# Restaurant delivery service robot

**Who needs it, and why**
- Restaurants short of waiting staff need a self-driving robot that carries dishes to tables and empties back.
- Specialist dealers install and service it with hand tools.
- Volume: 4,000 a year.

**Carrying**
- Three trays: 10 kg on the lowest, 5 kg on each of the others.
- Each takes a 260 mm plate with 160 mm clear above it, reachable from both sides and one end.
- Top tray no higher than 900 mm.

**Moving**
- 0.8 m/s fully laden, on ramps up to 1 in 12 and over sills of 4 mm.
- Turns on the spot in a 600 mm aisle.
- At most 430 mm wide, 1,250 mm high and 40 kg empty.

**Power**
- 11 hours a charge; recharged within 6 hours.
- Fits our existing dock: two contacts, 80 x 12 mm, centred 66 and 90 mm above the floor, giving 29.4 V and 4.2 A. The service charger has a three-pin GX16 plug.
- A technician changes the battery without removing body covers.

**Guests and staff**
- Finds its way by the reflecting ceiling tags at our sites, and sees people, chair legs and table edges ahead.
- A touch at the front stops it.
- A stop button works without software and halts it within 0.5 m.
- Touchscreen of at least 9 inches, for staff who stand.

**Environment**
- Indoor tile, wood and short carpet, sometimes greasy.
- A glass spilt on any tray must not reach the electronics.
- Plastic housings round the battery and drive electronics: UL 94 V-0.

**Making**
- We have a mobile-equipment maker's shop: machining, turning, sheet metal, welding, painting and assembly. Suppliers cover castings, forgings, extrusions, plastics, rubber, springs, printing, wire work, circuit boards and catalogue parts.

---

**1. What the load asks of the wheels**

I allow 34 kg for the robot, so it runs at 54 kg laden. I size for 5 degrees, a little over 1 in 12.
- Ramp: 530 N x sin 5° = 46 N. Rolling at 2 %: 11 N. Gathering speed at 0.5 m/s²: 27 N. Together 84 N, or 84 / 2 x 0.07 m = 2.9 N m a wheel.
- Sill: a 50 mm castor at a 4 mm edge needs 0.65 of its load as push. With about 98 N on each front castor that is 127 N, or 4.4 N m a wheel.

A 5.5 inch hub motor gives 5 N m rated and 9 peak, and 0.8 m/s is only 109 rpm. It drives directly, with no reducer, and its two 6004 bearings carry the wheel. A separate geared motor would have to share the 79 mm between battery and tyre with the suspension.

**2. Axle in the middle, because of the aisle**

With the drive wheels 150 mm behind the middle, the front would sweep a radius of about 390 mm, a 780 mm circle. With the axle in the middle, the head's front corners sweep about 505 mm. Four castors then share the weight with the drive wheels and steady the body, two at each end.

**3. Keeping six wheels on the floor**

The castors touch 124 mm ahead of the axle and 176 mm behind. On rigid mounts, at the foot of a 5 degree ramp, the tyres would hang 124 x 176 / 300 x tan 5° = 6.4 mm in the air. So every wheel is sprung.
- Each motor sits on a trailing arm with its pivot 72 mm ahead of the axle and 57 mm up. Forward thrust then presses the tyre down, by up to 57 / 72 = 0.8 N for each newton.
- The damper strokes 10 mm. At a lever of 38 mm against 72, the tyre moves nearly 7 mm down and 12 mm up.
- Spring: 4 mm wire, 25 mm mean diameter, 7 coils, 23.8 N/mm. Fitted 5.5 mm short, it gives 131 N, or 131 x 38.1 / 72 = 69 N at the tyre. Motor and arm add about 24 N.
- More preload would grip better but lift the empty robot's rear castors on a ramp.
- At full bump the spring gives 12 x 23.8 = 286 N. The 16 mm steel post that takes the damper's upper pin then sees an estimated 20 MPa, with the pin's overhang counted.

**4. One column at the front**

Posts at both sides would block the sides from which guests take dishes. A single front column leaves both sides and the rear open, but the trays must cantilever.
- The column is a 6063 extrusion, a 70 x 36 mm box with 8 mm sides and rear, whose 5 mm front runs on as wings. With 49 N at the rear edge of both upper trays it carries 2 x 49 x 0.37 = 36 N m, under 5 MPa even at its cable holes. The sides are thick for the sake of M5 threads, and the hollow is the cable duct.
- Two 4 mm steel cheeks hold its foot and stand on the chassis. Where they narrow to 37 mm they see 36,000 / (2 x 4 x 37² / 6) = 20 MPa, against a yield of 235.
- Each upper tray rests on a folded steel arm and two 25 x 8 mm aluminium cross beams. Dowels in the column set it level; eight screws clamp it.

**5. Stacking the base under the lowest tray**

The battery stands between the wheels, where its 3.5 kg is low. Seven cells in series suit the dock's 29.4 V. The pack holds 25.9 V x 20.8 Ah = 539 Wh, which lasts 11 hours at 49 W; I expect about 35 W on average.

Power board behind and wheels beside block other ways out, so the pack leaves through a hatch in the floor. Above it come the computer and motor drivers, hung under a 4 mm steel deck, then the bottom tray with its floor at 268 mm. The others follow at 576 and 819 mm.

**6. Seeing, touching, stopping**

- A lidar looks through an open slot 180 to 208 mm above the floor. Two stereo cameras sit beside it, and a third under the screen looks down.
- An infrared camera in the neck's top reads the ceiling tags.
- Behind the EPDM bumper a rib stands 0.2 mm off a ribbon switch, wired straight to both motor drivers. Ribbon, gap and skin need 5.8 mm, so the bumper is over 8 mm thick even at its rear ends. Thinned there to 2.5 mm, it would feel nothing over the last 50 mm on each side.
- The stop button has two normally closed contacts. One drops the drive relay; the other disables the drivers and shorts the motor phases. I estimate 1.1 m/s², so 0.8² / (2 x 1.1) = 0.29 m.
- The 10.1 inch screen is tilted 40 degrees from level for someone standing.

**7. Spills**

The bottom tray's flange squeezes a foam seal from 5 to 3.1 mm, and its screw wells are plugged. Each plate detector looks through a closed, glued-in window.

**8. Processes at 4,000 a year**

- Chassis: die-cast A380. It needs 26 threads at five heights, castor towers and a rim; a welded pan would need most of these added singly. Walls get draft, and only bracket seats and holes are machined.
- Swing arms: die-cast A380, bores reamed.
- Brackets, cheeks, deck, tray arms, neck plate: laser-cut steel, bent where needed. They keep one thickness and open bends.
- Covers and trays: injection moulded, mostly 3 mm on large covers and 2.5 mm on bowls and head. ABS V0 round the base, ABS above. The column's covers part along their widest line, with draft.
- Bumper, port flap and tray pads: pressed rubber.
- Pivot pins: turned stainless steel.
- Bought: hub motors, sprung castors, dampers, battery, computers, sensors, screen, switches, sockets and fasteners.

**9. Cables**

Motor leads leave through the hollow axles and loop for the arms' travel. The column's leads run inside it and leave through bushed holes; the 22 mm ones pass finished USB and network plugs. Battery, rear panel, tray bowls and neck shell have slack, so their plugs can be reached.

**10. Assembly**

1. Press dowels into the chassis; add posts, drive brackets, sprung arms with motors, and castors.
2. Fit battery strap, power board, cheeks and sensor shelf.
3. Fit the deck with its boards, then slide in the column with its leads.
4. Add front panel and shoulder; battery and hatch from below; fascia, side panels, rear panel and bottom tray.
5. Bolt on the tray arms, close the column and build up the trays.
6. Fit neck plate, cap and head. The neck shell then slides in and locks the cap, and the tray pads are laid in last.

**11. Check against the brief**

- Payload 10, 5 and 5 kg: the column and its cheeks hold by calculation; the tray mouldings are to be tested.
- 260 mm plate, 160 mm clear: met only for low plates. The smallest floor is 287 mm long, and 178 mm is clear over the pad where a plate set to the rear stands, so 160 mm remains above plates up to 18 mm high. Beside the column the neck comes lower. The buyer's plate height is still to be asked; taller ones need the top tray and neck raised.
- Three open sides: met. Top tray: met, 822 mm of 900 with its pad.
- Width 384 mm (limit 430), height 1,111 mm (1,250), mass 34 kg (40), turning circle about 505 mm (600): met.
- Speed, ramp and sill: torque met; grip on greasy tile to be tested. On short carpet the rated torque leaves 143 - 73 = 70 N for rolling, whose resistance there is to be measured.
- 11 hours: to be tested over a shift. Recharge: 20.8 / 4.2 = 5 hours at full current with the robot switched off; whether the taper at the end stays within 6 hours is to be tested. Left on, computers, sensors and screen take 26.5 W, about 1 A: 20.8 / 3.2 = 6.5 hours, missed, so they must sleep on the dock.
- Dock and charger plug: met, with 80 x 12 mm strips centred 66 and 90 mm up and a three-pin GX16 socket.
- Battery change: met, four screws, but the robot must be laid on its side.
- Dealers' hand tools: they fit the screws, nuts and clips; how to change a hub motor, which goes in from above before the deck, must still be worked out.
- Ceiling tags and obstacle sensing: to be tested.
- Front touch: to be tested at the bumper. Missed above it: more than 90 mm up nothing feels a touch, and the head reaches 2 mm further forward than the bumper. Pressure-sensing covers, wired like the bumper's ribbon, must be added on the fronts of base, column, trays and head, clear of lidar, cameras and screen.
- Stop within 0.5 m: to be tested on the level; missed on a 5 degree ramp, where the robot slows but creeps on.
- Screen: met, 10.1 inches against 9. V-0 housings: met by the base's covers; the bought battery's plastic case is to be confirmed. Spills: to be tested.
- 4,000 a year: the processes suit it.

Risks I don't accept:
- There is no holding brake. With the stop pressed on a 5 degree ramp the robot creeps at about 0.2 m/s, so it must not be parked there. Both drive wheels need spring-applied brakes with a hand release, which close when the stop is pressed or power fails, halt the robot within 0.5 m on the ramp without tipping it when empty, and hold it there. Laden, each tyre must then hold back (54 x 0.64 + 46 - 11) / 2 = 35 N with 109 - 0.8 x 35 = 81 N on it, a grip of 0.43, which is still to be checked on greasy tile.
- An emergency stop when empty lifts the rear castors, and the body nods a few degrees. The front castors must move far enough forward to prevent it, by a sum still to be done.
- A backward push of about 28 N on the empty robot's head unloads the front castors. A harder one can tip it onto a child, so the chassis must be lengthened, as far as the 600 mm aisle allows, to set the castors further out at both ends, and the drive wheels must droop further to keep the floor at a ramp's foot.
- Braking unloads the trailing tyres. At a ramp's foot I estimate a friction demand of 0.4. Greasy tile may give less, so the grip must be measured there and the tread changed if it falls short.

Trade-offs I accept:
- The tray arms are open channels and twist: 100 N on a side rim drops it by an estimated 3 mm.

The model that follows has none of the changes called for above. They must be settled before the chassis die is ordered, and release waits for three tests: a push on the empty robot from every side, the stop on a clean and a greasy ramp, empty and laden, and a touch at every height of the front.

design.py (build123d, millimetres) builds the pieces and their assembly, and ends with product, the parts list, where each made piece names the folder of its shop programs. Part 1 of 4:

FILE: design.py
"""Three-tray restaurant delivery robot. x forward, y left, z up; the origin lies on the floor under the middle of the plan."""

import math
from bisect import bisect
from collections import namedtuple
from functools import cache
from itertools import accumulate

from build123d import *


# A plan is an egg-shaped oval: rear and front x, half width, x of the widest place, and how full each end is (2: an ellipse).
Plan = namedtuple("Plan", "rear front half mid n_rear n_front")
SIDES = (1, -1)  # left, right
WALL, THIN = 3, 2.5  # large covers and tray floors; head and cap
SEAM = 0.25  # each cover keeps this far from a seam's middle
LEAN = 0.8  # draft, in degrees, of covers that part along their widest line
PITCH = {3: 0.5, 4: 0.7, 5: 0.8, 6: 1, 10: 1.5, 14: 1.5}
CLEAR = {3: 3.4, 4: 4.5, 5: 5.5, 6: 6.6, 10: 10.5}
COUNTERSINK = {3: 6.9, 4: 9.2}
PILOT = {2.2: 1.75, 2.9: 2.3, 3.5: 2.8, 4.2: 3.3}  # for tapping screws


def pair(*spots):
    """Each (x, y, ...) on the left, then on the right."""
    return [(x, side * y, *rest) for side in SIDES for x, y, *rest in spots]


# Chassis: a die-cast pan whose rim is the dark skirt
SKIRT = Plan(-228.5, 224.5, 190.5, -15, 2.65, 2.45)
PAN_Z, FLOOR_Z, SKIRT_Z, SKIRT_WALL = 24, 28, 52, 4.6  # underside, floor, top
GATE_LAND, GATE_H = 84, 3.8  # a flat on each side of the rim, where the gate is trimmed off
CASTORS = pair((146, 72), (-154, 76))  # front and rear, as far out as the pan allows
CASTOR_H, CASTOR_D, CASTOR_TRAIL = 70, 50, 22
CUP_R, CUP_WALL = 49.5, 4  # radius inside at the ceiling; wall
CUP_Z = CASTOR_H + CUP_WALL
WHEEL_D, WHEEL_W, WHEEL_Y = 140, 45, 142  # 5.5 inch hub motor
AXLE_Z = WHEEL_D / 2
WHEEL_SLOT = (136, 53)
PAD_Z, PAD_STOCK = 40, 0.5  # milled seats of the drive brackets
RIB_T = 3
LUGS, LUG_Z = [(-100, 168), (50, 173)], 58  # they back the side panels' lower edges
BUTTRESSES = (-35, -4, 68)  # ribs from each front castor's tower that back the bumper, in degrees from ahead
DOWEL_D, DOWEL_LONG, DOWEL_PROUD, DOWEL_DEEP, DOWEL_PLAY = 4, 16, 5, 11.5, 0.2  # slotted spring pins ISO 8752

# Suspension: every wheel is sprung. Each hub motor trails on a swing arm under a coil-over damper (7 N/mm at the tyre), and each castor has its own spring (20 N/mm)
# The body stands on all six wheels: each tyre bears 94 N empty and 109 N laden, and thrust presses it down further. More preload would lift the empty robot's rear castors on a ramp.
# The drivers ramp at 0.5 m/s2; laden, the front castors keep their load up to 1.9. The foot or the crest of a 5 degree ramp takes 5.5 mm of the tyre's travel, which is 7 down and 12 up
PIVOT_X, PIVOT_Z, ARM_Y = 72, 57, 86
ARM_HALF, ARM_HIGH, ARM_WALL, ARM_HUB, ARM_TAIL = 20, 26, 4, 46, -98  # a channel whose underside lies level with the pivot
PIN_D, BUSH_OD, BUSH_FLANGE = 10, 12, 1
AXLE_D, AXLE_FLATS = 14, 12
CLAMP_X, CLAMP_GAP = 13, 0.5  # the screws on each side of the axle's open seat; gap under the cap
AXLE_CAP = (42, 32, 6)
DAMPER_FOOT, DAMPER_PIN = (-38, 15), 8  # x and z of its lower eye from the pivot; the upper one is pinned to the front post
DAMPER_LONG, DAMPER_STROKE, DAMPER_SAG = 130, 10, 3.5  # between its eyes when drawn out; travel; how far the empty robot pushes it in
DAMPER_RIDE = DAMPER_LONG - DAMPER_SAG
SPRING_OD, SPRING_WIRE, SPRING_FITTED, SPRING_FREE, SPRING_COILS = 29, 4, 58.5, 64, 7  # 24 N/mm, 131 N fitted; the preload nut is set to a spring length of 62 with the damper drawn out
STEEL, CHEEK_T = 3, 4  # brackets, cheeks: thickness and inner bend radius
BRACKET_Z = PAD_Z + STEEL
BRACKET_IN = ARM_HUB / 2 + BUSH_FLANGE + 0.4  # half the room between its ears
BRACKET_X, EAR_R, BRACKET_Y = (12, 36), 13, 14  # its rear end and its rear screws; ears; the screws' distance from its middle
BRACKET_HOLES, BRACKET_DOWELS = pair((BRACKET_X[1], BRACKET_Y), (PIVOT_X, BRACKET_Y)), (20, 54)

# Battery and boards
PACK, PACK_X = (156, 80, 138), -29
BAY = (PACK[0] + 3, PACK[1] + 2)  # the pack goes in and comes out through the floor
HATCH, HATCH_Z, HATCH_T, HATCH_GAP, HATCH_BOSS_Z = (118, 120), 29.5, 2.5, 0.75, 40  # the recess for the hatch's wings, and its ceiling
HATCH_SPOTS = pair((PACK_X - 49, 52), (PACK_X + 49, 52))
FOAM, FOAM_FREE = 3.5, 5  # the pads, squeezed and as cut
PACK_Z, PACK_OUTLET = HATCH_Z + FOAM, (31, 10)  # y and height of the block on its top that holds its sockets
PACK_SOCKETS = {"power": (-62, 16, 8.4), "gauge": (-46, 8, 5)}  # x, length and width: XT60 and JST PH
STRAP_T, STRAP_W, STRAP_FOOT, STRAP_Z = 2.5, 44, 26, 38
BATTERY_PAD = (PACK[0] - 10, STRAP_W, 5)
STRAP_HALF = PACK[0] / 2 + 0.5 + STRAP_T / 2  # to the middle of a leg
STRAP_TOP = PACK_Z + PACK[2] + FOAM
STRAP_HOLES = pair((PACK_X + 96, 13), (PACK_X - 96, 13))
PCB, BOARD_R, PLUG_H = 1.6, 2, 6
POWER_AT, POWER_SIZE, POWER_HOLES = (-158, 0, 82), (92, 128), pair((-26, 59), (30, 59))
DRIVER_AT, DRIVER_SIZE, DRIVER_HOLES = (-14, 94), (108, 90), pair((-49, 40), (49, 40))
DETECTOR_SIZE, SENSOR_X, SENSOR_H = (44, 36), -12, 1.6  # the board; its sensor's place and height
DETECTOR_HOLES = pair((SENSOR_X, 9.5))
STANDOFF = 8
COMPUTER_X, COMPUTER, COMPUTER_HOLES = -10, (124, 92, 34), pair((-54, 38), (54, 38))
SOCKET_PITCH, SOCKET_ROWS = 16.5, (-7, -18)
IMU_X, IMU_HOLES = -110, [(0, 11), (0, -11)]
# Where the plugs sit on each board
POWER_PLUGS = {"battery": (35, 44), "left drive": (38, 6), "right drive": (38, -8), "left brake": (40, -21), "right brake": (40, -31), "head": (38, -44), "dock": (-39, 24), "socket": (-38, 44), "main switch": (-39, -38), "stop": (-39, -14),
               "computer": (3, 59), "detector 1": (-15, -59), "detector 2": (0, -59), "detector 3": (15, -59)}
DRIVER_PLUGS = {"supply": (-29, 19), "phases": (-2, 18.3), "encoder": (31, 18), "bus": (48, -8), "bumper": (25, -39), "brake": (-32, 33)}
DETECTOR_PLUGS = {"bus": (17.5, 10.5), "light": (17.5, -10.5)}

# Frame
POST, POST_Y, POST_X = 16, 102, (120, -184)
POSTS = pair(*[(x, POST_Y) for x in POST_X])
POST_CROSS_Z = (102, 194)
DAMPER_Z = PIVOT_Z + DAMPER_FOOT[1] + math.sqrt(DAMPER_RIDE**2 - (POST_X[0] - PIVOT_X - DAMPER_FOOT[0]) ** 2)
DECK_Z, DECK_T = 241, 4
DECK_EDGE = [(92, 41), (187, 41), (187, 92), (160, 118), (127, 120), (127, 143), (80, 144), (78, 168), (56, 170), (-108, 168), (-184, 119), (-199, 97), (-204, 62)]  # left half, from the column's notch
DECK_WINDOWS = pair((88, 66, 56, 26), (-108, 96, 44, 44))  # none lies over a board or the battery
DECK_LUG_X, DECK_LUG_W, DECK_LUG_Z, TOP_SCREW_Z = -213, 20, 218, 226  # bent down for the rear panel's top screw
SPINE_X, SPINE_HALF, SPINE_WALL, SPINE_Z = (147, 183), 35, 8, 245
WING_HALF, WING_T, SPINE_R = 68, 5, 1.5
CHEEK_Y = SPINE_HALF + 0.3  # the spine slides in from the front, on its dowels; the screws then draw the tall cheeks onto it
CHEEK_EDGE = [(96, 82), (176, 82), (176, 126), (133, 126), (133, 218), (177, 218), (177, 360), (140, 360), (140, 256), (96, 234)]
CHEEK_FEET, CHEEK_FOOT = [(114, 51), (166, 51)], 60
CHEEK_BOLTS, CHEEK_DOWELS = [(x, z) for z in (260, 346) for x in (160, 171)], [(165, 276), (165, 330)]
SHELF_Z, SHELF_T, SHELF_LUG = 140, 2.5, (138, 164, 15)  # the cheeks' inward lugs: from x, to x, in to y
SHELF_EDGE = [(209, 44), (181, 107), (158, 100), (138, 50)]
SHELF_HOLES = pair((144.5, 23), (156, 23))
LIDAR_X, LIDAR_D, TURRET_D = 180, 56, 50
LIDAR_HOLES = [(20, 0), (-10, 17.3), (-10, -17.3)]
STEREO, STEREO_HOLES = (20, 62, 20), [(0, 18), (0, -18)]
LOW_CAMERA, TOE_OUT = (187, 76), 25

# Base covers. Rows: z, then a plan
BASE = Plan(-226, 222, 188, -15, 2.65, 2.45)
SHOULDER_SEAM, COLUMN_SEAM, NECK_SEAM, CAP_SEAM = 246, 370, 900, 1072
REAR_SEAM, FRONT_SEAM = -150, 70
BASE_ROWS = [(40, 0), (100, 0.1), (160, 1), (210, 2.5), (SHOULDER_SEAM, 4), (254, 4.4)]  # z, and how far inside BASE
TAB_W, TAB_T = 16, 3
LOW_TABS, TOP_TABS, SIDE_TABS = pair((92, 154)), pair((118, 134)), [(-84, 143), (24, 145)]
LOW_TAB_Z, TOP_TAB_Z = 56, DECK_Z - DECK_T - TAB_T  # the front panel's: on a boss of the chassis, screwed from above past the deck's edge; under the deck, screwed from below through the pan
TAB_NOTCH = (44, 40)  # in the deck's edge, outboard of each side tab's screw
TAB_WAY = 9  # holes for the driver: under the bottom tray for the side tabs' screws, in the pan for the top tabs'
TONGUE_W, TONGUE_T, TONGUE_Z = 6, 2, (62, 232)  # the side panels lap behind their neighbours
MASK = [(0, 172), (38, 172), (54, 137), (114, 137), (132, 170), (190, 170), (190, 216), (0, 216)]  # y, z of the fascia's left half
MASK_X, MASK_GAP = 131, 0.4
SLOT_Z, SLOT_X = (180, 208), 141  # the lidar's open slot: 204 degrees of view
BUMPER = Plan(-200, 232, 195, -15, 2.65, 2.6)  # thick enough for the ribbon as far as its rear ends
BUMPER_Z, RIBBON_Z, RIBBON_X, RIBBON_T, RIBBON_WAY = (53, 90), (60, 74), 78, 2.6, 11
BUMPER_RIB, BUMPER_TUCK = (4, 0.2), 3  # a rib behind the skin bears on the ribbon: thickness and gap; the lower edge stands back, so that a knock meets the rib first
SPEAKER_AT, SPEAKER_Y, SPEAKER_PITCH = (-15, 190), 173, 42
GRILLE, GRILLE_HOLE = [(0, 1), (5.5, 6), (11, 12), (16.5, 18), (22, 24)], 2.5  # radius, holes
PORT_Z, PORT, PORT_X, PORT_FLOOR, PORT_Y = 187, (106, 50), -225, -208, 31
SOCKET_FLANGE, FLANGE_PITCH = (26, 2), 20  # the charging socket's square flange: side and thickness; its screws
SOCKET_HOLES = pair(*[(side * FLANGE_PITCH / 2, FLANGE_PITCH / 2) for side in SIDES])
TETHER = (24, 2)
CARRIER_W, CARRIER_H, CARRIER_Z = 92, 46, 78
CARRIER_X = (-234, -230, -224)  # brows, face, back
CONTACT, CONTACT_T, CONTACT_Z, STUD_Y = (80, 12), 1.5, (66, 90), 26
TERMINAL_T, STUD_HOLE, STUD_LONG, STUD_NUT = 0.8, 3, 20, 2.4
SHOULDER_ROWS = [(238, -222.8, 218.4, 184.6, -15, 2.65, 2.45), (SHOULDER_SEAM, -222, 218, 184, -15, 2.65, 2.45), (262, -219, 217.2, 181, -15, 2.65, 2.47), (277, -210, 216.4, 174.5, -14, 2.65, 2.52)]
CREST, FOOT = Plan(-196, 215.7, 167, -12, 2.65, 2.58), Plan(134, 208.5, 100, 168, 3, 2.4)
FLARE = [(285, 0, 2.58), (289, 0.15, 2.59), (293, 0.35, 2.61), (299, 0.55, 2.64), (309, 0.73, 2.65), (324, 0.86, 2.61), (345, 0.945, 2.54), (COLUMN_SEAM, 1, FOOT.n_front), (380, 1.015, 2.25)]  # z, share of the way from CREST to FOOT, fullness of the front
WELL, WELL_Z, WELL_LEDGE = Plan(-191, 124, 160, -22, 2.65, 2.6), 262, 24
SEAL_Z, SEAL_W, SEAL_T, SEAL_STEP = 275.9, 5, 5, 6.2  # the step in the well on which the bottom tray's flange squeezes its seal, with an allowance for the tray's give
BAND_Z, BAND_PROUD = 253, 0.5  # a narrow band along the shoulder's lower edge
GRIP_X, GRIP_PLATE, GRIP = -15, (80, 168, 257), (46, 172.5, 264)  # on each side a sunk plate with a finger pocket: length, inner y, lower z
SHOULDER_SCREWS = pair((-145, 107), (81, 109))
BOTTOM_Z, BOTTOM_RIM = 268, 282
BOTTOM_SCREWS = pair((-140, 70), (-74, 120), (70, 87))  # near the rim, which they hold down on the seal; none lies over a board
BOTTOM_FEET = pair((-120, 30), (-10, 20))

# Column and neck
PART_X = FOOT.mid  # seam between the front and the rear covers
COLUMN = Plan(136, 206, 89, PART_X, FOOT.n_rear, FOOT.n_front)
COLUMN_ROWS = [(362, 133.6, 208.9, 101.6), (COLUMN_SEAM, *FOOT[:3]), (405, 135.2, 207.3, 94.6), (450, 135.8, 206.4, 90.8), (510, 136, 206, 89), (640, 136, 206, 89), (770, 136, 206, 89), (NECK_SEAM, 136, 206, 89), (970, 136, 206, 90.8), (1016, 136, 206, 92)]  # z, rear, front, half
NECK = Plan(-58.5, 176, 92.3, 60, 2.75, 0)
NECK_ROWS = [(892, 136, 89, 168, 3), (NECK_SEAM, 136, 89, 168, 3), (938, 132, 89.9, 166, 3), (970, 118, 90.8, 160, 2.95), (997, 92, 91.5, 148, 2.9), (1016, 55, 92, 130, 2.85), (1028, 10, 92.2, 105, 2.8), (1034, -33, 92.3, 77, 2.75), (1039, -52, 92.3, 64, 2.75), (1047, -58, 92.3, 60.4, 2.75), (1062, -58.5, 92.3, 60, 2.75), (1080, -58.5, 92.3, 60, 2.75)]  # z, rear, half, end of the straight sides, fullness
NECK_EYELET = (14.5, 1027.1, 12)  # x, z and slope of the underside at the detector
COVER_Y, COVER_SCREWS_Z, NECK_SCREWS_Z = 60, (395, 490, 700, 880), (918, 958)
CAP_Z, CAP_EDGE, CREASE_X, CREASE = 1082, 8, 59, 8
EYE_X, EYE_D, WINDOW_D, MIC_R, MIC_PORT = 14.5, 83, 47, 30, 1.6
EYE_FLOOR, EYE_RIM, EYE_TOP, WINDOW_T, MIC_H = 1078, 1086, 1091, 1.5, 4
EYE_SCREWS = [(MIC_R * math.cos(math.radians(a)), MIC_R * math.sin(math.radians(a))) for a in (60, 180, 300)]
IR_RING, IR_LAMPS = (30, 44), (18.5, 8, 7)  # infrared lamps round the lens: the board's bore and outside; their circle's radius, number and height
EYE_SEAT = 2  # floor left under the surround's screws
# The cap lies on a ledge of the neck shell and hooks under it, so the shell alone sets their seam; two pins centre it on the neck plate's arm and leave its height free
LEDGE, LEDGE_T, LEDGE_X, LEDGE_DRAFT, HOOK_PLAY = (1.2, 7.5), 3.9, 38, 0.6, 0.05  # from and to, inside the shell's outline; thickness at the rear; its front end
HOOKS = [((30, 85), (30, 77)), ((-51.6, 30), (-43, 30))]  # each rib's outer and inner end, on the left
CAP_PINS, CAP_PIN_HOLE, CAP_FLOAT = pair((EYE_X - 16, 26)), 7.2, 2
STOP_Z, STOP_X, STOP_D, STOP_RISE, STOP_TRAVEL = 1056, -54.5, 23, 13, 4
EYELET_D, EYELET_FLANGE = 25, 1.5  # each plate detector is screwed into an eyelet of infrared-passing plastic, which shuts its hole
PANE_R, PANE_T, PANE_GAP, EYELET_DEEP = 4, 1.2, 0.3, 8  # the window in the eyelet's floor, its gap to the sensor, and the board's seat

# Upper trays, about the top of their floor
TRAY_Z = (576, 819)
TRAY = Plan(-207.5, 191, 192, -12, 2.45, 2.8)
TRAY_RIM, TRAY_FLOOR = Plan(-203, 180, 187, -12, 2.45, 2.7), Plan(-198, 174, 182, -12, 2.45, 2.7)
RIM_Z, BOWL_Z, BOWL_EDGE, BOSS_Z = 10, -23, 34, -11
TRAY_GAP = 0.8  # to the column
UPSTAND, UPSTAND_Y = 18, (150, 128)  # the rim rises toward the column: height, and y of its foot and its top
POD, POD_Z = ((-176, 62), (100, 48)), -62  # rear x and half width, at the bowl and at the bottom
POD_EYELET_Z = -50
KEEL_PANEL, KEEL_SCREWS = (65, 78, 74, 6), pair((48, 24))  # a seam under the keel: x, length, width, radius; the two screws inside it
TRAY_ARM_T, TRAY_ARM_X = 2.5, (-140, 128, 176)  # tail, end of its top, end of its webs
TRAY_ARM_HALF = CHEEK_Y + TRAY_ARM_T  # the webs straddle the spine with 0.6 of room, led by its round corners; the screws draw their long free ends in
TRAY_WEB = [(TRAY_ARM_X[0], -23.5), (112, -57)]
TRAY_BOLTS = [(x, z) for x in (160, 169.5) for z in (-25, -50)]
TRAY_DOWELS = [(x, -37.5) for x in (152, 172)]  # a slot in each web runs onto them and sets the tray level
BEAM, BEAM_X, BEAM_Y = (25, 330, -WALL - BOSS_Z), (-80, 70), 24  # two cross beams on the arm carry the floor out to the sides; their screws
BEAM_SCREWS = pair(*[(x, BEAM_Y) for x in BEAM_X])
TOP_SCREWS, BOWL_SCREWS = pair((-101, 24), (115, 24)), pair((-150, 70), (-20, 145), (100, 120))
TRAY_RIBS = [((-168, 24), (128, 24)), ((-168, 8), (-80, 8)), ((-164, 47), (-80, 47)), ((-160, 70), (128, 70)), ((-135, 120), (100, 120)), ((-80, 145), (70, 145)), ((-80, 166), (70, 166)),
             ((-135, 0), (-135, 120)), ((-20, 0), (-20, 166)), ((100, 0), (100, 120))]
DETECTOR_X, LIGHT_X, LIGHT_HALF, LIGHT_Z = 0, -178, 90, (-11, -4)
PAD_T, PAD_RIM, WAVE = 2.5, 5, (18, 0.15, 9, 140)  # waves: pitch, half height, sway, length of a sway

# Head, about the middle of its glass: x down the slope, z out of the screen
TILT = 40
HEAD_AT = Location((162.4, 0, 1052), (0, TILT, 0))
HEAD, HEAD_SEAM, HEAD_BACK, HEAD_EDGE = Plan(-101, 101, 147.3, 0, 3.8, 3.8), -14, -30, (14, 16)
GLASS, GLASS_T = Plan(-85, 85, 132, 0, 4.5, 4.5), 1.5
PICTURE, LCD = (136, 217), (143, 226, 6)  # 10.1 inch
HEAD_SCREWS, PLATE_SCREWS = [*pair((-40, 123), (40, 123)), (-78, 0), (78, 0)], pair((-22, 52), (16, 52))
HEAD_PANEL = (-92, 60, 244, 18)  # a seam across the top of its back: x, length, width, radius
ANDROID_X, ANDROID, ANDROID_HOLES, ANDROID_Z = -28, (80, 84), pair((-35, 37), (35, 37)), -19.5
HEAD_WAY, HEAD_SOCKETS, HEAD_SOCKET_H = (-18, 22, 40), {"data": (8, 16), "supply": (-11, 10)}, 15  # x and size of the window through which the board's sockets (y, width) reach into the neck
PLATE_T, PLATE_R, PLATE_HALF, PLATE_ARM, PLATE_BEND = 4, 6, 62, (-12, 34), -41  # neck plate
PLATE_FRONT, CHIN_TONGUE = 62, (95, 29)
MITRE_SCREWS = pair((26, 31), (46, 31))
CHIN_X = 87
ARM_Z = (HEAD_AT * Pos(PLATE_BEND, 0, HEAD_BACK)).position.Z  # top of the neck plate's level arm
CEILING_HOLES = pair((-13, 13), (13, 13))
SPINE_WAYS, SPINE_WAY_D = (*(z - 37 for z in TRAY_Z), 997), 22  # finished USB-A and RJ45 plugs pass; the split bushings go in afterwards
CHIN_WAY_Z, CHIN_WAY_D = 971, 20


# Forms that the covers are cut from


def arc(z, mid, tip, half, n, lean=0):
    """Half an oval, from its widest place round the tip and back; lean draws both sides in."""
    deep = tip - mid
    narrow = math.tan(math.radians(lean)) * abs(deep)
    turns = [k * math.pi / 400 for k in range(401)]
    rise = [math.sin(t) ** (2 / n) if 0 < k < 400 else 0 for k, t in enumerate(turns)]
    fine = [(mid + deep * r, (half - narrow * r) * math.copysign(abs(math.cos(t)) ** (2 / n), math.cos(t))) for t, r in zip(turns, rise)]
    run = [0, *accumulate(math.dist(a, b) for a, b in zip(fine, fine[1:]))]
    spots = [run[-1] * (k / 16 - 0.4 * math.sin(k * math.pi / 8) / (2 * math.pi) * (abs(deep) < 0.6 * half)) for k in range(1, 16)]
    inner = [[a + (b - a) * (s - run[i]) / (run[i + 1] - run[i]) for a, b in zip(fine[i], fine[i + 1])] for s in spots for i in [bisect(run, s) - 1]]
    ways = [Vector(way * deep, -narrow).normalized() * pace for way, pace in ((1, spots[0]), (-1, spots[0]))]
    return Edge.make_spline([Vector(x, y, z) for x, y in (fine[0], *inner, fine[-1])], ways, parameters=list(range(17)), scale=False)


def oval(z, rear, front, half, mid, n_rear, n_front, lean=0):
    """A plan's outline at height z. With n_front 0 the sides run on straight to a square front."""
    if n_front:
        return Wire([arc(z, mid, rear, half, n_rear, lean), arc(z, mid, front, half, n_front, lean)])
    slope = math.tan(math.radians(lean))
    start, end = half - slope * (PART_X - mid), half + slope * (front - PART_X)
    corners = [(mid, -start, z), (front, -end, z), (front, end, z), (mid, start, z)]
    return Wire([arc(z, mid, rear, start, n_rear, lean), *(Edge.make_line(a, b) for a, b in zip(corners, corners[1:]))])


def inside(plan, by):
    return plan._replace(rear=plan.rear + by, front=plan.front - by, half=plan.half - by)


def lofted(rows, lean=0):
    return Solid.make_loft([oval(*row, lean) for row in rows], ruled=len(rows) < 5)


def drum(plan, *levels, lean=0):
    """Straight-sided body through (z, distance inside the plan)."""
    return lofted([(z, *inside(plan, by)) for z, by in levels], lean)


def eased(rows, steps):
    """More rows, on curves that pass through the given ones and never overshoot them."""
    spans = [math.hypot(b[0] - a[0], b[1] - a[1]) for a, b in zip(rows, rows[1:])]
    rates = [[(v - u) / h for u, v in zip(a, b)] for a, b, h in zip(rows, rows[1:], spans)]
    slopes = [rates[0], *([2 * p * q / (p + q) if p * q > 0 else 0 for p, q in zip(a, b)] for a, b in zip(rates, rates[1:])), rates[-1]]
    return [[(1 + 2 * t) * (1 - t) ** 2 * a + t * (1 - t) ** 2 * h * p + t * t * (3 - 2 * t) * b + t * t * (t - 1) * h * q for a, b, p, q in zip(rows[k], rows[k + 1], slopes[k], slopes[k + 1])]
            for k, h in enumerate(spans) for t in (i / steps for i in range(steps))] + [list(rows[-1])]


def skin(rows, wall, steps=2, lean=0):
    """The smooth body through rows, or with a wall the room that a ball of that radius leaves inside it."""
    fine, out = eased(rows, 60 * steps), []
    for k in range(0, len(fine), 60):
        a, b = fine[max(k - 1, 0)], fine[min(k + 1, len(fine) - 1)]
        z = fine[k][0] - wall * (b[1] - a[1]) / math.hypot(b[0] - a[0], b[1] - a[1])
        near = [(row, math.sqrt(max(wall**2 - (row[0] - z) ** 2, 0))) for row in fine if abs(row[0] - z) <= wall + 1e-9]
        out.append((z, max(row[1] + r for row, r in near), min(row[2] - r for row, r in near), min(row[3] - r for row, r in near), *fine[k][4:]))
    return lofted(out, lean)


def dished(plan, wide_z, flat_z, edge, wall, flat_n=None, lean=0):
    """A flat-ended body whose rounded edge reaches the plan at wide_z, with draft there, and runs 2 past it."""
    way, rows = math.copysign(1, flat_z - wide_z), []
    for angle in (10, 22, 34, 46, 58, 70, 80, 90):
        rise, out = math.cos(math.radians(angle)) / math.cos(math.radians(10)), math.sin(math.radians(angle))
        row = inside(plan, edge - (edge - wall) * out + 0.035 * rise * abs(flat_z - wide_z))
        full = (flat_n - plan.n_rear) * (1 - out) if flat_n else 0
        rows.append((wide_z + (flat_z - wide_z - way * wall) * rise, *row[:4], row.n_rear + full, row.n_front + full))
    return lofted([*rows, (wide_z - 2 * way, *inside(plan, wall - 0.05))], lean)


def block(x=(-600, 600), y=(-600, 600), z=(-600, 1400)):
    low = [min(v) for v in (x, y, z)]
    return Solid.make_box(*(max(v) - a for v, a in zip((x, y, z), low)), Plane(low))


def pillar(tip, way, length, d, draft=1):
    """A round boss or hole of diameter d at its tip, which widens by the draft along way."""
    plane = Plane(tip, z_dir=way)
    return Solid.make_cone(d / 2, d / 2 + length * math.tan(math.radians(draft)), length, plane) if draft else Solid.make_cylinder(d / 2, length, plane)


def pilot(at, way, depth, screw):
    """The cored hole for a tapping screw; it narrows with depth."""
    mouth = PILOT[screw] / 2 + 0.04
    return Solid.make_cone(mouth, mouth - depth * math.tan(math.radians(0.6)), depth, Plane(at, z_dir=way))


def turned(*profile):
    """A body of revolution about z through (radius, z)."""
    return Solid.revolve(Face(Wire.make_polygon([(r, 0, z) for r, z in profile])), 360, Axis.Z)


def tapped(at, way, d, depth):
    """A blind thread, with its drilled end and point."""
    core = (d - PITCH[d]) / 2
    end = depth + 2 * PITCH[d]
    return Plane(at, z_dir=way).location * turned((0, -1), (d / 2, -1), (d / 2, depth), (core, depth), (core, end), (0, end + core * math.tan(math.radians(31))))


def dowel_hole(at, way):
    return Plane(at, z_dir=way).location * turned((0, -1), (DOWEL_D / 2, -1), (DOWEL_D / 2, DOWEL_DEEP), (0, DOWEL_DEEP + 0.3 * DOWEL_D))


def stadium(x, z, size, grow=0.0, y=0):
    """A slot-shaped outline across x."""
    with BuildSketch(Plane((x, y, z), (0, 1, 0), (1, 0, 0))) as slot:
        SlotOverall(size[0] + 2 * grow, size[1] + 2 * grow)
    return slot.sketch.face().outer_wire()


def rib(start, end, root_z, tip_z, t, draft=0.7):
    """A drafted rib along z between two points of the plan, t thick at its root."""
    with BuildSketch(Plane.XY.offset(root_z)) as root:
        SlotCenterPoint(((start[0] + end[0]) / 2, (start[1] + end[1]) / 2), end, t)
    with BuildSketch(Plane.XY.offset(tip_z)) as tip:
        SlotCenterPoint(((start[0] + end[0]) / 2, (start[1] + end[1]) / 2), end, t - 2 * abs(tip_z - root_z) * math.tan(math.radians(draft)))
    return Solid.make_loft([root.sketch.face().outer_wire(), tip.sketch.face().outer_wire()], True)


def folded(points, t, r):
    """The section of a bent sheet whose middle runs through points."""
    with BuildSketch() as section:
        with BuildLine():
            FilletPolyline(*points, radius=r + t / 2)
        trace(line_width=t)
    return section.sketch.clean()


def seam_line(x, long, wide, radius, low, high):
    """The outline of a panel, drawn out along z; what it takes from a cover's skin is a groove."""
    with BuildPart() as line:
        with BuildSketch(Plane((x, 0, low))):
            RectangleRounded(long, wide, radius)
            offset(amount=-0.8, mode=Mode.SUBTRACT)
        extrude(amount=high - low)
    return line.part


def mirrored(half):
    return [*half, *((x, -y) for x, y in half[::-1])]


@cache
def base_form(wall=0.0):
    return lofted([(z, *inside(BASE, by + wall)) for z, by in BASE_ROWS])


@cache
def shoulder_form(wall=0.0):
    flare = []
    for z, share, full in FLARE:
        front = CREST.front + (FOOT.front - CREST.front) * (z - FLARE[0][0]) / (COLUMN_SEAM - FLARE[0][0])
        flare.append((z, *Plan(*(a + (b - a) * share for a, b in zip(CREST, FOOT)))._replace(front=front, n_front=full)))
    return skin(SHOULDER_ROWS + flare, wall)


@cache
def column_form(wall=0.0):
    return skin([(*row, *COLUMN[3:]) for row in COLUMN_ROWS], wall, lean=LEAN)


@cache
def neck_form(wall=0.0):
    return skin([(z, rear, NECK.front + 3 * wall, half, mid, n, 0) for z, rear, half, mid, n in NECK_ROWS], wall, lean=LEAN)


@cache
def cap_form(wall=0.0):
    crease = Location((CREASE_X, 0, CAP_Z - wall), (0, CREASE, 0)) * block(x=(-10, 300), z=(0, 60))
    return dished(NECK, CAP_SEAM, CAP_Z, CAP_EDGE, wall, lean=LEAN) - crease


@cache
def bezel_form(wall=0.0):
    return dished(HEAD, HEAD_SEAM, 0, HEAD_EDGE[0], wall, 4.4)


@cache
def back_form(wall=0.0):
    return dished(HEAD, HEAD_SEAM, HEAD_BACK, HEAD_EDGE[1], wall, 4.4)


@cache
def dish_form(wall=0.0):
    return dished(TRAY, RIM_Z - WALL, BOWL_Z, BOWL_EDGE, wall)


def pod_form(wall=0.0):
    """The keel under a tray that covers its arm."""
    wires = []
    for (rear, half), z in zip(POD, (BOWL_Z + 1.5 + wall, POD_Z + wall)):
        with BuildSketch(Plane.XY.offset(z)) as plan:
            with Locations((rear + wall / 10, 0)):
                RectangleRounded(400, 2 * (half - wall), 24 - wall, align=(Align.MIN, Align.CENTER))
        wires.append(plan.sketch.face().outer_wire())
    return Solid.make_loft(wires, True)


def well_form(wall=0.0):
    """The hollow in the shoulder that takes the bottom tray, with a step for its seal."""
    return drum(WELL, (SEAL_Z - wall, 0.2 - wall), (COLUMN_SEAM, -2.4 - wall)) + drum(WELL, (WELL_Z - wall, SEAL_STEP + 0.4 - wall), (SEAL_Z + 1, SEAL_STEP - wall))


def grip_form(size, side, wall=0.0):
    """A hollow in the shoulder's flank that is open upward and outward."""
    long, inner, low = size
    with BuildPart() as hollow:
        with BuildSketch(Plane.XY.offset(low - wall)):
            with Locations((GRIP_X, side * (inner + 20))):
                RectangleRounded(long + 2 * wall, 40 + 2 * wall, 8 + wall)
        extrude(amount=32, taper=-2)
    return hollow.part


def column_room(gap, low, high, draft=0.0):
    """What a tray leaves free round the column."""
    plan = inside(COLUMN, -gap)._replace(front=260, n_front=0)
    return drum(plan, (low, -draft), (high, 0), lean=LEAN)


def over_head_plane(gap=0.4):
    """All that lies beyond the flat of the head's back."""
    return HEAD_AT * block(z=(HEAD_BACK - gap, 300))


def mask_form(gap=0.0):
    """The fascia's outline, drawn out along x."""
    with BuildPart() as mask:
        with BuildSketch(Plane.YZ.offset(MASK_X + gap)) as outline:
            Polygon(*MASK[1:-1], *((-y, z) for y, z in MASK[-2:0:-1]), align=None)
            fillet(outline.vertices(), 14)
            if gap:
                offset(amount=-gap)
        extrude(amount=120)
    return mask.part


def slot_form(wall=0.0):
    """The lidar's slot, which opens forward with draft."""
    wires = [Wire.make_polygon([(x, y, z) for y, z in ((-200, low), (200, low), (200, high), (-200, high))])
             for x, low, high in ((SLOT_X - wall, SLOT_Z[0] + 1 - wall, SLOT_Z[1] - 1 + wall), (SLOT_X + 100, SLOT_Z[0] - 1.2 - wall, SLOT_Z[1] + 1.2 + wall))]
    return Solid.make_loft(wires, True)


def port_form(wall=0.0, mouth=PORT_X - 3):
    """The recess for switch and sockets."""
    return Solid.make_loft([stadium(PORT_FLOOR + wall, PORT_Z, PORT, wall - 0.4), stadium(mouth, PORT_Z, PORT, wall + 0.02 * (PORT_X - mouth))], True)


def tab(at, way, z=DECK_Z, long=40):
    """A slotted lug inside a panel, which lies at height z and points along way."""
    place, draft = Plane((*at, z), way, (0, 0, 1)), math.tan(math.radians(0.55))
    with BuildPart() as lug:
        with BuildSketch(place.offset(-1)):
            Polygon(*mirrored([(6, TAB_W / 2), (-long, TAB_W / 2 + long / 50)]), align=None)
            Circle(CLEAR[4] / 2, mode=Mode.SUBTRACT)
            Polygon(*mirrored([(0, CLEAR[4] / 2), (7, 2.5)]), align=None, mode=Mode.SUBTRACT)
        extrude(amount=TAB_T + 2, dir=(0, 0, 1))
        with BuildSketch(Plane(place.origin, way, Vector(way).cross(Vector(0, 0, 1)))):
            Polygon((7, 11 * draft), (7, TAB_T - 11 * draft), (-long - 1, TAB_T + (long - 3) * draft), (-long - 1, (3 - long) * draft), align=None)
        extrude(amount=TAB_W, both=True, mode=Mode.INTERSECT)
    return lug.part


def tongue_form(wall=0.0):
    """What lies outside the side panels' tongues, beyond both seams."""
    return [block(x=ends, z=TONGUE_Z) - base_form(WALL + 0.3 + wall) for ends in ((FRONT_SEAM - SEAM, 300), (-300, REAR_SEAM + SEAM))]


def cover_wells(heights, wall=0.0):
    """Deep screw wells of the column's rear covers, which bear on the spine's wings."""
    return [pillar((SPINE_X[1] - WING_T - wall * 1.5, side * COVER_Y, z), (-1, 0, 0), 75, 13 - 2 * wall, 0.7) for z in heights for side in SIDES]


REAR_SEATS = [*((POST_X[1] - POST / 2, side * POST_Y, z) for z in POST_CROSS_Z for side in SIDES), (DECK_LUG_X, 0, TOP_SCREW_Z)]


def rear_wells(wall=0.0):
    return [pillar((x - wall * 1.5, y, z), (-1, 0, 0), 50, 13 - 2 * wall) for x, y, z in REAR_SEATS]


def fascia_wells(wall=0.0):
    return [pillar((POST_X[0] + POST / 2 + wall * 1.5, side * POST_Y, POST_CROSS_Z[1]), (1, 0, 0), SLOT_X - POST_X[0] - POST / 2 - 1 + wall / 2, 13 - 2 * wall) for side in SIDES]


def deck_wells(spots, top, wall=0.0):
    return [pillar((x, y, DECK_Z + wall * 1.5), (0, 0, 1), top - DECK_Z - wall * 1.5, 13.6 - 2 * wall) for x, y in spots]


def screw_wells(spots, tip, depth, d, wall=0.0):
    """Wells from below, for the tapping screws of a tray's bowl and the head's back."""
    return [pillar((x, y, tip - wall * 1.25), (0, 0, -1), depth, d - 2 * wall) for x, y in spots]


def stop_recess(wall=0.0):
    return pillar((STOP_X + wall, 0, STOP_Z), (-1, 0, 0), 12, STOP_D + 2 + 1.6 * wall, 3)


def eye_recess(wall=0.0):
    return pillar((EYE_X, 0, EYE_FLOOR - wall), (0, 0, 1), 20, EYE_D + 0.3 + 2 * wall)


def carrier_seat(grow, x0, x1):
    with BuildPart() as seat:
        for x, more in ((x0, 0), (x1, abs(x1 - x0) / 30)):
            with BuildSketch(Plane((x, 0, CARRIER_Z), (0, 1, 0), (1, 0, 0))):
                RectangleRounded(CARRIER_W + 2 * (grow + more), CARRIER_H + 2 * (grow + more), 6 + grow + more)
        loft(ruled=True)
    return seat.part


def light_window(gap=0.0):
    return block((TRAY.rear - 30, -160), (gap - LIGHT_HALF, LIGHT_HALF - gap), (LIGHT_Z[0] + gap, LIGHT_Z[1] - gap))


POD_EYELET = Plane((DETECTOR_X, 0, POD_EYELET_Z), (1, 0, 0), (0, 0, -1))
HOOD_EYELET = Plane(Location((NECK_EYELET[0], 0, NECK_EYELET[1]), (0, NECK_EYELET[2], 0)) * Rot(180, 0, 0))


def eyelet_seat(wall=0.0):
    """A level land for the eyelet in the keel's slope."""
    return pillar((DETECTOR_X, 0, POD_EYELET_Z + wall), (0, 0, 1), 8 + wall, EYELET_D + 8 - 1.4 * wall, 20)


def turret_way(grow=0.0):
    """The lidar turret's way into the fascia's slot, from behind."""
    r = TURRET_D / 2 + 1 + grow
    with BuildPart() as way:
        with BuildSketch(Plane.XY.offset(SLOT_Z[0] - 5)):
            with Locations((LIDAR_X, 0)):
                Circle(r)
            Polygon((LIDAR_X, r), (SLOT_X - 10, r + 1), (SLOT_X - 10, -r - 1), (LIDAR_X, -r), align=None)
        extrude(amount=SLOT_Z[1] - SLOT_Z[0] + 3 + grow / 2)
    return way.part


def finger_notch(wall=0.0):
    return pillar((PORT_X + 3 + wall, 0, PORT_Z - PORT[1] / 2 - 1), (-1, 0, 0), 8 + wall, 18 + 2 * wall, 8)


def eyelet_hole(plane):
    return pillar(plane.origin - plane.z_dir * 5, plane.z_dir, 9, EYELET_D, 0)


# Covers of the base

PANEL_Z = (SKIRT_Z + SEAM, SHOULDER_SEAM - SEAM)


def make_front_panel():
    with BuildPart() as panel:
        add(base_form())
        add(base_form(WALL), mode=Mode.SUBTRACT)
        add([tab(at, (-1, 0, 0), z, 66) & base_form(WALL / 2) for spots, z in ((LOW_TABS, LOW_TAB_Z), (TOP_TABS, TOP_TAB_Z)) for at in spots])
        add(block(x=(FRONT_SEAM + SEAM, 300), z=PANEL_Z), mode=Mode.INTERSECT)
        add(mask_form(), mode=Mode.SUBTRACT)
        add(pillar((200, 0, sum(RIBBON_Z) / 2), (1, 0, 0), 30, RIBBON_WAY, 0), mode=Mode.SUBTRACT)  # for the bumper switch's leads and their plugs
    return panel.part


@cache
def make_side_panel():
    with BuildPart() as panel:
        add(base_form())
        add(base_form(WALL), mode=Mode.SUBTRACT)
        add([tab(at, (0, -1, 0)) & base_form(WALL / 2) for at in SIDE_TABS])
        seats = [(SPEAKER_AT[0] + a * SPEAKER_PITCH / 2, SPEAKER_Y, SPEAKER_AT[1] + b * SPEAKER_PITCH / 2) for a in SIDES for b in SIDES]
        baffle = pillar((SPEAKER_AT[0], SPEAKER_Y + 1.2, SPEAKER_AT[1]), (0, 1, 0), 20, 53) - pillar((SPEAKER_AT[0], SPEAKER_Y + 20, SPEAKER_AT[1]), (0, -1, 0), 21, 48.4)
        add(baffle.fuse(*(pillar(at, (0, 1, 0), 20, 7.6) for at in seats)) & base_form(WALL / 2))
        add([pilot(at, (0, 1, 0), 10, 2.9) for at in seats], mode=Mode.SUBTRACT)
        add(block((REAR_SEAM + SEAM, FRONT_SEAM - SEAM), (0, 300), PANEL_Z), mode=Mode.INTERSECT)
        band = base_form(WALL / 2) - base_form(WALL + 0.3 + TONGUE_T)
        add([(band & block((seam - TONGUE_W, seam + TONGUE_W), (0, 300), TONGUE_Z)) - outside for seam, outside in zip((FRONT_SEAM, REAR_SEAM), tongue_form())])
        with BuildSketch(Plane((SPEAKER_AT[0], SPEAKER_Y, SPEAKER_AT[1]), (1, 0, 0), (0, 1, 0))):  # speaker grille
            for radius, count in GRILLE:
                with PolarLocations(radius, count):
                    Circle(GRILLE_HOLE / 2)
        extrude(amount=20, mode=Mode.SUBTRACT)
    return panel.part


def make_left_panel():
    return make_side_panel()


def make_right_panel():
    with BuildPart() as panel:
        add(mirror(make_side_panel(), Plane.XZ, mode=Mode.PRIVATE))
    return panel.part


def make_rear_panel():
    with BuildPart() as panel:
        add(base_form())
        add(base_form(WALL), mode=Mode.SUBTRACT)
        add(block(x=(-300, REAR_SEAM - SEAM), z=PANEL_Z), mode=Mode.INTERSECT)
        add([well & base_form(WALL / 2) for well in rear_wells()])
        add(port_form(THIN, PORT_X + 3))
        add(Solid.make_loft([stadium(PORT_X + 4, PORT_Z, PORT, 3.2), stadium(PORT_X, PORT_Z, PORT, 2)], True))  # flat rim round the flap
        add(pillar((PORT_X + 5.5, 0, PORT_Z - PORT[1] / 2 - 1), (-1, 0, 0), 3, 23, 3))
        add([pillar((PORT_FLOOR + THIN + 3, PORT_Y + y, PORT_Z + z), (-1, 0, 0), 4, 4.8) for y, z in SOCKET_HOLES])
        add(carrier_seat(2.5, CARRIER_X[2] + WALL, CARRIER_X[2] + 0.3))
        add([*rear_wells(2), port_form(), finger_notch(), carrier_seat(0.3, CARRIER_X[2], CARRIER_X[2] - 6)], mode=Mode.SUBTRACT)
        with BuildSketch(Plane.YZ.offset(-240)):
            with Locations([(y, z) for _, y, z in REAR_SEATS]):
                Circle(CLEAR[4] / 2)
            with Locations([(side * STUD_Y, z) for side in SIDES for z in CONTACT_Z], (0, PORT_Z + 14), (0, PORT_Z - 14)):
                Circle(CLEAR[3] / 2)
            with Locations((-PORT_Y, PORT_Z)):
                Circle(19.2 / 2)  # 19 mm push button
            with Locations((PORT_Y, PORT_Z)):
                Circle(16.2 / 2)  # GX16 socket
                with Locations(SOCKET_HOLES):
                    Circle(PILOT[2.2] / 2)
            with Locations((0, PORT_Z)):
                Rectangle(7, 15)  # USB-A socket
            with Locations((0, PORT_Z + PORT[1] / 2 - 2.5)):
                Rectangle(TETHER[0] + 0.2, TETHER[1] + 0.2)
        extrude(amount=65, mode=Mode.SUBTRACT)
    return panel.part


def make_fascia():
    with BuildPart() as fascia:
        add(base_form())
        add(base_form(WALL), mode=Mode.SUBTRACT)
        add(mask_form(MASK_GAP), mode=Mode.INTERSECT)
        add(slot_form(THIN) & base_form(WALL / 2))
        add(fascia_wells())
        add([slot_form(), turret_way(), *fascia_wells(2)], mode=Mode.SUBTRACT)
        with BuildSketch(Plane.YZ.offset(100)):
            with Locations([(side * POST_Y, POST_CROSS_Z[1]) for side in SIDES]):
                Circle(CLEAR[4] / 2)
            with Locations([(side * (LOW_CAMERA[1] + 9), SHELF_Z + SHELF_T + STEREO[2] / 2) for side in SIDES]):
                SlotOverall(62, 17)
        extrude(amount=130, mode=Mode.SUBTRACT)
    return fascia.part


def bumper_form(wall=0.0):
    low, high = BUMPER_Z
    land, tucked = inside(BASE, -2.4)._replace(rear=BUMPER.rear), BUMPER._replace(front=BUMPER.front - BUMPER_TUCK * (1 - wall / 7))
    return lofted([(low + wall, *inside(tucked, wall)), (RIBBON_Z[0] + wall / 5, *inside(BUMPER, wall)), (high - 11 - wall / 3, *inside(BUMPER, wall)), (high - wall * 1.3, *inside(land, wall / 3))])


def bumper_channel():
    """The room behind the skin, less the rib that presses the ribbon."""
    (t, gap), middle = BUMPER_RIB, sum(RIBBON_Z) / 2
    return (bumper_form(WALL) & block(x=(RIBBON_X - 4, 300))) - (block(z=(middle - t / 2, middle + t / 2)) - base_form(-RIBBON_T - gap))


def ribbon_slot():
    """It lets the bumper's end walls pass over the ribbon."""
    return base_form(-RIBBON_T - BUMPER_RIB[1] / 2) & block(x=(FRONT_SEAM, 300), z=(RIBBON_Z[0] - 1, RIBBON_Z[1] + 1))


def make_bumper():
    with BuildPart() as bumper:
        add(bumper_form())
        add(block(x=(FRONT_SEAM + 2, 300)), mode=Mode.INTERSECT)
        add(base_form(-0.1), mode=Mode.SUBTRACT)
        add([bumper_channel(), ribbon_slot()], mode=Mode.SUBTRACT)
    return bumper.part


def make_shoulder():
    with BuildPart() as shoulder:
        add([shoulder_form(), shoulder_band()])
        add(shoulder_form(WALL), mode=Mode.SUBTRACT)
        add(block(z=(SHOULDER_SEAM + SEAM, COLUMN_SEAM - SEAM)), mode=Mode.INTERSECT)
        add(well_form(WALL) & shoulder_form(WALL / 2))
        add(deck_wells(SHOULDER_SCREWS, WELL_Z - 1))
        add(well_form(), mode=Mode.SUBTRACT)
        add(drum(WELL, (WELL_Z - 5, WELL_LEDGE), (WELL_Z + 1, WELL_LEDGE)), mode=Mode.SUBTRACT)
        add([*deck_wells(SHOULDER_SCREWS, WELL_Z + 1, 2), *(pillar((x, y, DECK_Z - 1), (0, 0, 1), 5, CLEAR[4], 0) for x, y in SHOULDER_SCREWS)], mode=Mode.SUBTRACT)
        add([pillar((x, y, WELL_Z - WALL - 1), (0, 0, 1), WALL + 2, TAB_WAY, 0) for x, y in pair(*SIDE_TABS)], mode=Mode.SUBTRACT)
        add([grip_form(GRIP, side, THIN) & shoulder_form(WALL / 2) for side in SIDES])
        add([shoulder_seam(), *(grip_form(GRIP_PLATE, side) - shoulder_form(0.5) for side in SIDES)], mode=Mode.SUBTRACT)
        add([grip_form(GRIP, side) for side in SIDES], mode=Mode.SUBTRACT)
    return shoulder.part


def shoulder_band():
    return lofted([(z, *inside(Plan(*plan), -BAND_PROUD)) for z, *plan in eased(SHOULDER_ROWS, 2)]) & block(z=(SHOULDER_SEAM - 1, BAND_Z))

def shoulder_seam():
    """The rear panel's seam runs on over the shoulder as a groove."""
    return block((REAR_SEAM - 0.4, REAR_SEAM + 0.4), z=(SHOULDER_SEAM - 2, 283)) - shoulder_form(0.5)


def bottom_form(wall=0.0):
    return drum(WELL, (BOTTOM_Z - WALL + wall, 12 + wall * 0.7), (BOTTOM_RIM - 1 + wall, SEAL_STEP + wall * 0.7))


def make_bottom_tray():
    with BuildPart() as tray:
        add([bottom_form(), drum(WELL, (BOTTOM_RIM - WALL, 0.6), (BOTTOM_RIM, 0.5))])  # dish and flange
        add(bottom_form(WALL), mode=Mode.SUBTRACT)
        add(deck_wells(BOTTOM_SCREWS, BOTTOM_Z - 1))
        add([pillar((x, y, DECK_Z), (0, 0, 1), BOTTOM_Z - 1 - DECK_Z, 10) - pillar((x, y, BOTTOM_Z - WALL), (0, 0, -1), 30, 6) for x, y in BOTTOM_FEET])
        add([rib((x, -reach), (x, reach), BOTTOM_Z - WALL + 0.2, WELL_Z - 8, 1.8) for x, reach in (BOTTOM_SCREWS[0], (-45, 128), (20, 126), BOTTOM_SCREWS[2])])
        add([rib((-150, y), (72, y), BOTTOM_Z - WALL + 0.2, WELL_Z - 7, 1.8) for y in (-44, 0, 44)])
        add([*deck_wells(BOTTOM_SCREWS, BOTTOM_Z + 1, 2), *(pillar((x, y, DECK_Z - 1), (0, 0, 1), 5, CLEAR[4], 0) for x, y in BOTTOM_SCREWS)], mode=Mode.SUBTRACT)
    return tray.part


def carrier_brow():
    """A bowed rib that guards the strips."""
    tip, face, _ = CARRIER_X
    end = CARRIER_W / 2 - 3
    with BuildPart() as brow:
        with BuildSketch():
            with BuildLine():
                ThreePointArc((tip + 2.5, end), (tip, 0), (tip + 2.5, -end))
                Polyline((tip + 2.5, -end), (face + 1, -end - 0.5), (face + 1, end + 0.5), (tip + 2.5, end))
            make_face()
        extrude(amount=THIN, both=True)
        with BuildSketch(Plane.XZ):
            Polygon(*mirrored([(face + 2, 1.2), (tip - 1, 1)]), align=None)
        extrude(amount=CARRIER_W, both=True, mode=Mode.INTERSECT)
    return brow.part


def make_contact_carrier():
    brow, face, back = CARRIER_X
    with BuildPart() as carrier:
        add(carrier_seat(-0.2, face, back))
        add(carrier_seat(-0.2 - THIN, face + THIN, back + 1), mode=Mode.SUBTRACT)
        add([pillar((back, side * STUD_Y, z), (-1, 0, 0), 4, 8) for side in SIDES for z in CONTACT_Z])
        add([Pos(0, 0, CARRIER_Z + k * (CARRIER_H / 2 - 3)) * carrier_brow() for k in (-1, 0, 1)])
        add([pillar((brow, side * STUD_Y, z), (1, 0, 0), 12, CLEAR[3] - 0.1, 0.8) for side in SIDES for z in CONTACT_Z], mode=Mode.SUBTRACT)
    return carrier.part


def make_contact():
    with BuildPart() as strip:
        with BuildSketch():
            SlotOverall(*CONTACT)
            with Locations((STUD_Y, 0), (-STUD_Y, 0)):
                Circle(STUD_HOLE / 2, mode=Mode.SUBTRACT)  # for M3 clinch studs
        extrude(amount=CONTACT_T)
    return strip.part


def make_port_flap():
    top = PORT_Z + PORT[1] / 2 - 2.5
    with BuildPart() as flap:
        add(Solid.make_loft([stadium(PORT_X, PORT_Z, PORT, 0.3), stadium(PORT_X + 5, PORT_Z, PORT, 0.1)], True))  # its lip is squeezed into the recess
        add(Solid.make_loft([stadium(PORT_X + 2, PORT_Z, PORT, -3.6), stadium(PORT_X + 6, PORT_Z, PORT, -3.4)], True), mode=Mode.SUBTRACT)
        add(pillar((PORT_X, 0, PORT_Z - PORT[1] / 2 - 1), (1, 0, 0), 1.5, 12, 0))  # pull tab
        with BuildSketch(Plane.XY.offset(top - TETHER[1] / 2)):  # tether with a barb on each side, behind the recess's floor
            barb = PORT_FLOOR + THIN + 0.1
            Polygon(*mirrored([(PORT_X + 1, TETHER[0] / 2), (barb, TETHER[0] / 2), (barb, TETHER[0] / 2 + 0.7), (barb + 5, TETHER[0] / 2 - 1)]), align=None)
        extrude(amount=TETHER[1], dir=(0, 0, 1))
    return flap.part


# Covers of column and neck


def chin_notch():
    return HEAD_AT * block((50, 150), (-STEREO[1] / 2 - 0.5, STEREO[1] / 2 + 0.5), (HEAD_BACK - PLATE_T - STEREO[2] - 0.5, 0))


def make_column_front():
    seats = [(SPINE_X[1], side * COVER_Y, z) for z in (*COVER_SCREWS_Z, *NECK_SCREWS_Z) for side in SIDES]
    with BuildPart() as cover:
        add(column_form())
        add(column_form(WALL), mode=Mode.SUBTRACT)
        add(block((PART_X + SEAM, 300), z=(COLUMN_SEAM + SEAM, 1100)), mode=Mode.INTERSECT)
        add([pillar(at, (1, 0, 0), 30, 8) & column_form(WALL / 2) for at in seats])
        add([pilot(at, (1, 0, 0), 22, 4.2) & column_form(WALL - 0.3) for at in seats], mode=Mode.SUBTRACT)
        add([over_head_plane(), chin_notch()], mode=Mode.SUBTRACT)
    return cover.part


def cover_holes(heights):
    return [pillar((SPINE_X[1], side * COVER_Y, z), (-1, 0, 0), 9, CLEAR[4], 0) for z in heights for side in SIDES]


def make_column_rear():
    with BuildPart() as cover:
        add(column_form())
        add(column_form(WALL), mode=Mode.SUBTRACT)
        add(block((0, PART_X - SEAM), z=(COLUMN_SEAM + SEAM, NECK_SEAM - SEAM)), mode=Mode.INTERSECT)
        add([well & column_form(WALL / 2) for well in cover_wells(COVER_SCREWS_Z)])
        add([*cover_wells(COVER_SCREWS_Z, 2), *cover_holes(COVER_SCREWS_Z)], mode=Mode.SUBTRACT)
        with BuildSketch(Plane.YZ.offset(120)):  # the tray arms reach through
            with Locations([(0, z + (BOSS_Z + TRAY_WEB[1][1]) / 2) for z in TRAY_Z]):
                RectangleRounded(2 * TRAY_ARM_HALF + 3, BOSS_Z - TRAY_WEB[1][1] + 3, 2)
        extrude(amount=30, mode=Mode.SUBTRACT)
    return cover.part


LEDGE_Z = (CAP_SEAM + SEAM - LEDGE_T, CAP_SEAM + SEAM)


def ledge_wedge(play=0.0):
    """The ledge from the side: it thins toward the front, where its nose leads into the cap's hooks."""
    (low, high), slope = LEDGE_Z, math.tan(math.radians(LEDGE_DRAFT))
    rear, nose = NECK.rear - 6, LEDGE_X - 5
    fall = {x: slope * (x - NECK.rear) for x in (rear, nose, LEDGE_X)}
    with BuildPart() as wedge:
        with BuildSketch(Plane.XZ):
            Polygon((rear, low - play + fall[rear]), (LEDGE_X, low - play + fall[LEDGE_X]), (LEDGE_X, high - fall[LEDGE_X] - 0.6), (nose, high - fall[nose]), (rear, high - fall[rear]), align=None)
        extrude(amount=NECK.half + 10, both=True)
    return wedge.part


def neck_ledge():
    """It runs round the rear of the shell's rim."""
    low, high = LEDGE_Z
    with BuildPart() as ledge:
        add(drum(NECK, (low - 1, LEDGE[0]), (high + 1, LEDGE[0]), lean=LEAN))
        add(drum(NECK, (low - 2, LEDGE[1] - 2.8), (low + 0.8, LEDGE[1]), (high + 2, LEDGE[1]), lean=LEAN), mode=Mode.SUBTRACT)
        add(ledge_wedge(), mode=Mode.INTERSECT)
    return ledge.part


def neck_moulding():
    with BuildPart() as shell:
        add(neck_form())
        add(neck_form(WALL), mode=Mode.SUBTRACT)
        add(block((-100, PART_X - SEAM), z=(NECK_SEAM + SEAM, CAP_SEAM - SEAM)), mode=Mode.INTERSECT)
        add(over_head_plane(), mode=Mode.SUBTRACT)
        add(neck_ledge())
        add([boss & neck_form(WALL / 2) for boss in (*cover_wells(NECK_SCREWS_Z), stop_recess(THIN))])
        add([*cover_wells(NECK_SCREWS_Z, 2), *cover_holes(NECK_SCREWS_Z), stop_recess()], mode=Mode.SUBTRACT)
        add(pillar((STOP_X - 1, 0, STOP_Z), (1, 0, 0), 5, 16.2, 0), mode=Mode.SUBTRACT)  # 16 mm panel hole
    return shell.part


def make_neck_shell():
    with BuildPart() as shell:
        add(neck_moulding())
        add(eyelet_hole(HOOD_EYELET), mode=Mode.SUBTRACT)
    return shell.part


def eye_collar(wall=0.0):
    return pillar((EYE_X, 0, EYE_RIM - wall), (0, 0, -1), EYE_RIM - CAP_Z + 1, EYE_D + 3.5 - 2 * wall, 25)


def hook_throats():
    """The room for the shell's ledge in the cap's hooks."""
    return ledge_wedge(HOOK_PLAY) - drum(NECK, (LEDGE_Z[0] - 1, LEDGE[1] + 0.4), (LEDGE_Z[1] + 1, LEDGE[1] + 0.4), lean=LEAN)


def cap_pin(x, y):
    """A cross of ribs; the cap stands on its shoulders until the shell lifts it."""
    root, tip, half = EYE_FLOOR - THIN + 0.2, ARM_Z - PLATE_T - CAP_FLOAT, CAP_PIN_HOLE / 2 - 0.9
    return [rib((x - half, y), (x + half, y), root, tip, 2), rib((x, y - half), (x, y + half), root, tip, 2), rib((x - half - 2, y), (x + half + 2, y), root, ARM_Z + CAP_FLOAT, 2.2)]


def make_neck_cap():
    with BuildPart() as cap:
        add(cap_form())
        add(cap_form(THIN), mode=Mode.SUBTRACT)
        add(block(z=(CAP_SEAM + SEAM, 1100)), mode=Mode.INTERSECT)
        add(over_head_plane(), mode=Mode.SUBTRACT)
        add([eye_collar(), eye_recess(THIN) & block(z=(1000, CAP_Z - 1))])
        add(eye_recess(), mode=Mode.SUBTRACT)
        add([part for at in CAP_PINS for part in cap_pin(*at)])
        room = cap_form(THIN / 2) + block(z=(1000, CAP_SEAM))
        add([(rib(*((x, side * y) for x, y in ends), CAP_Z, LEDGE_Z[0] - 3, 2) & room) - hook_throats() for ends in HOOKS for side in SIDES])
        with BuildSketch(Plane((EYE_X, 0, EYE_FLOOR))):
            Circle(17)
            with Locations(EYE_SCREWS):
                Circle(CLEAR[3] / 2)
        extrude(amount=-THIN, mode=Mode.SUBTRACT)
        add([pillar((EYE_X + x, y, EYE_FLOOR - EYE_SEAT), (0, 0, -1), 1, 6.5) for x, y in EYE_SCREWS], mode=Mode.SUBTRACT)
    return cap.part


def make_camera_surround():
    outer, inner = EYE_D / 2, WINDOW_D / 2
    with BuildPart() as surround:
        with BuildSketch(Plane.XZ):
            Polygon((outer, EYE_FLOOR), (outer - 0.15, EYE_RIM), (inner + 0.3, EYE_TOP), (inner + 0.3, EYE_TOP - WINDOW_T), (inner - 2.5, EYE_TOP - WINDOW_T), (inner - 2.5, EYE_TOP - 3.2), (inner + 3, EYE_TOP - 3.2), (outer - 2.1, EYE_RIM - 1.6), (outer - 1.8, EYE_FLOOR), align=None)
        revolve(axis=Axis.Z)
        add([pillar((x, y, EYE_FLOOR + PCB), (0, 0, 1), 8.2, 5.6) for x, y in EYE_SCREWS])
        add([pilot((x, y, EYE_FLOOR + PCB), (0, 0, 1), 7.5, 2.9) for x, y in EYE_SCREWS], mode=Mode.SUBTRACT)
        with Locations((0, 0, EYE_FLOOR + PCB + MIC_H)), PolarLocations(MIC_R, 6, start_angle=30):  # a duct from each microphone to its port
            add(pillar((0, 0, 0), (0, 0, 1), 4.2, 5))
            add(pillar((0, 0, 8), (0, 0, -1), 8, MIC_PORT, 2), mode=Mode.SUBTRACT)
    return surround.part


def make_camera_window():
    with BuildPart() as window:
        with BuildSketch():
            Circle(WINDOW_D / 2)
        extrude(amount=WINDOW_T)
    return window.part


PANE_Z = SENSOR_H + PANE_GAP + PANE_T - EYELET_DEEP  # the window's outer face


def eyelet_dish(wall=0.0):
    """The funnel of 90 degrees through which the sensor looks, or with a wall what lies round it."""
    floor, r = PANE_Z - wall, PANE_R + 0.7 * wall
    return turned((0, floor), (r, floor), (r + EYELET_FLANGE + 1 - floor, EYELET_FLANGE + 1), (0, EYELET_FLANGE + 1))
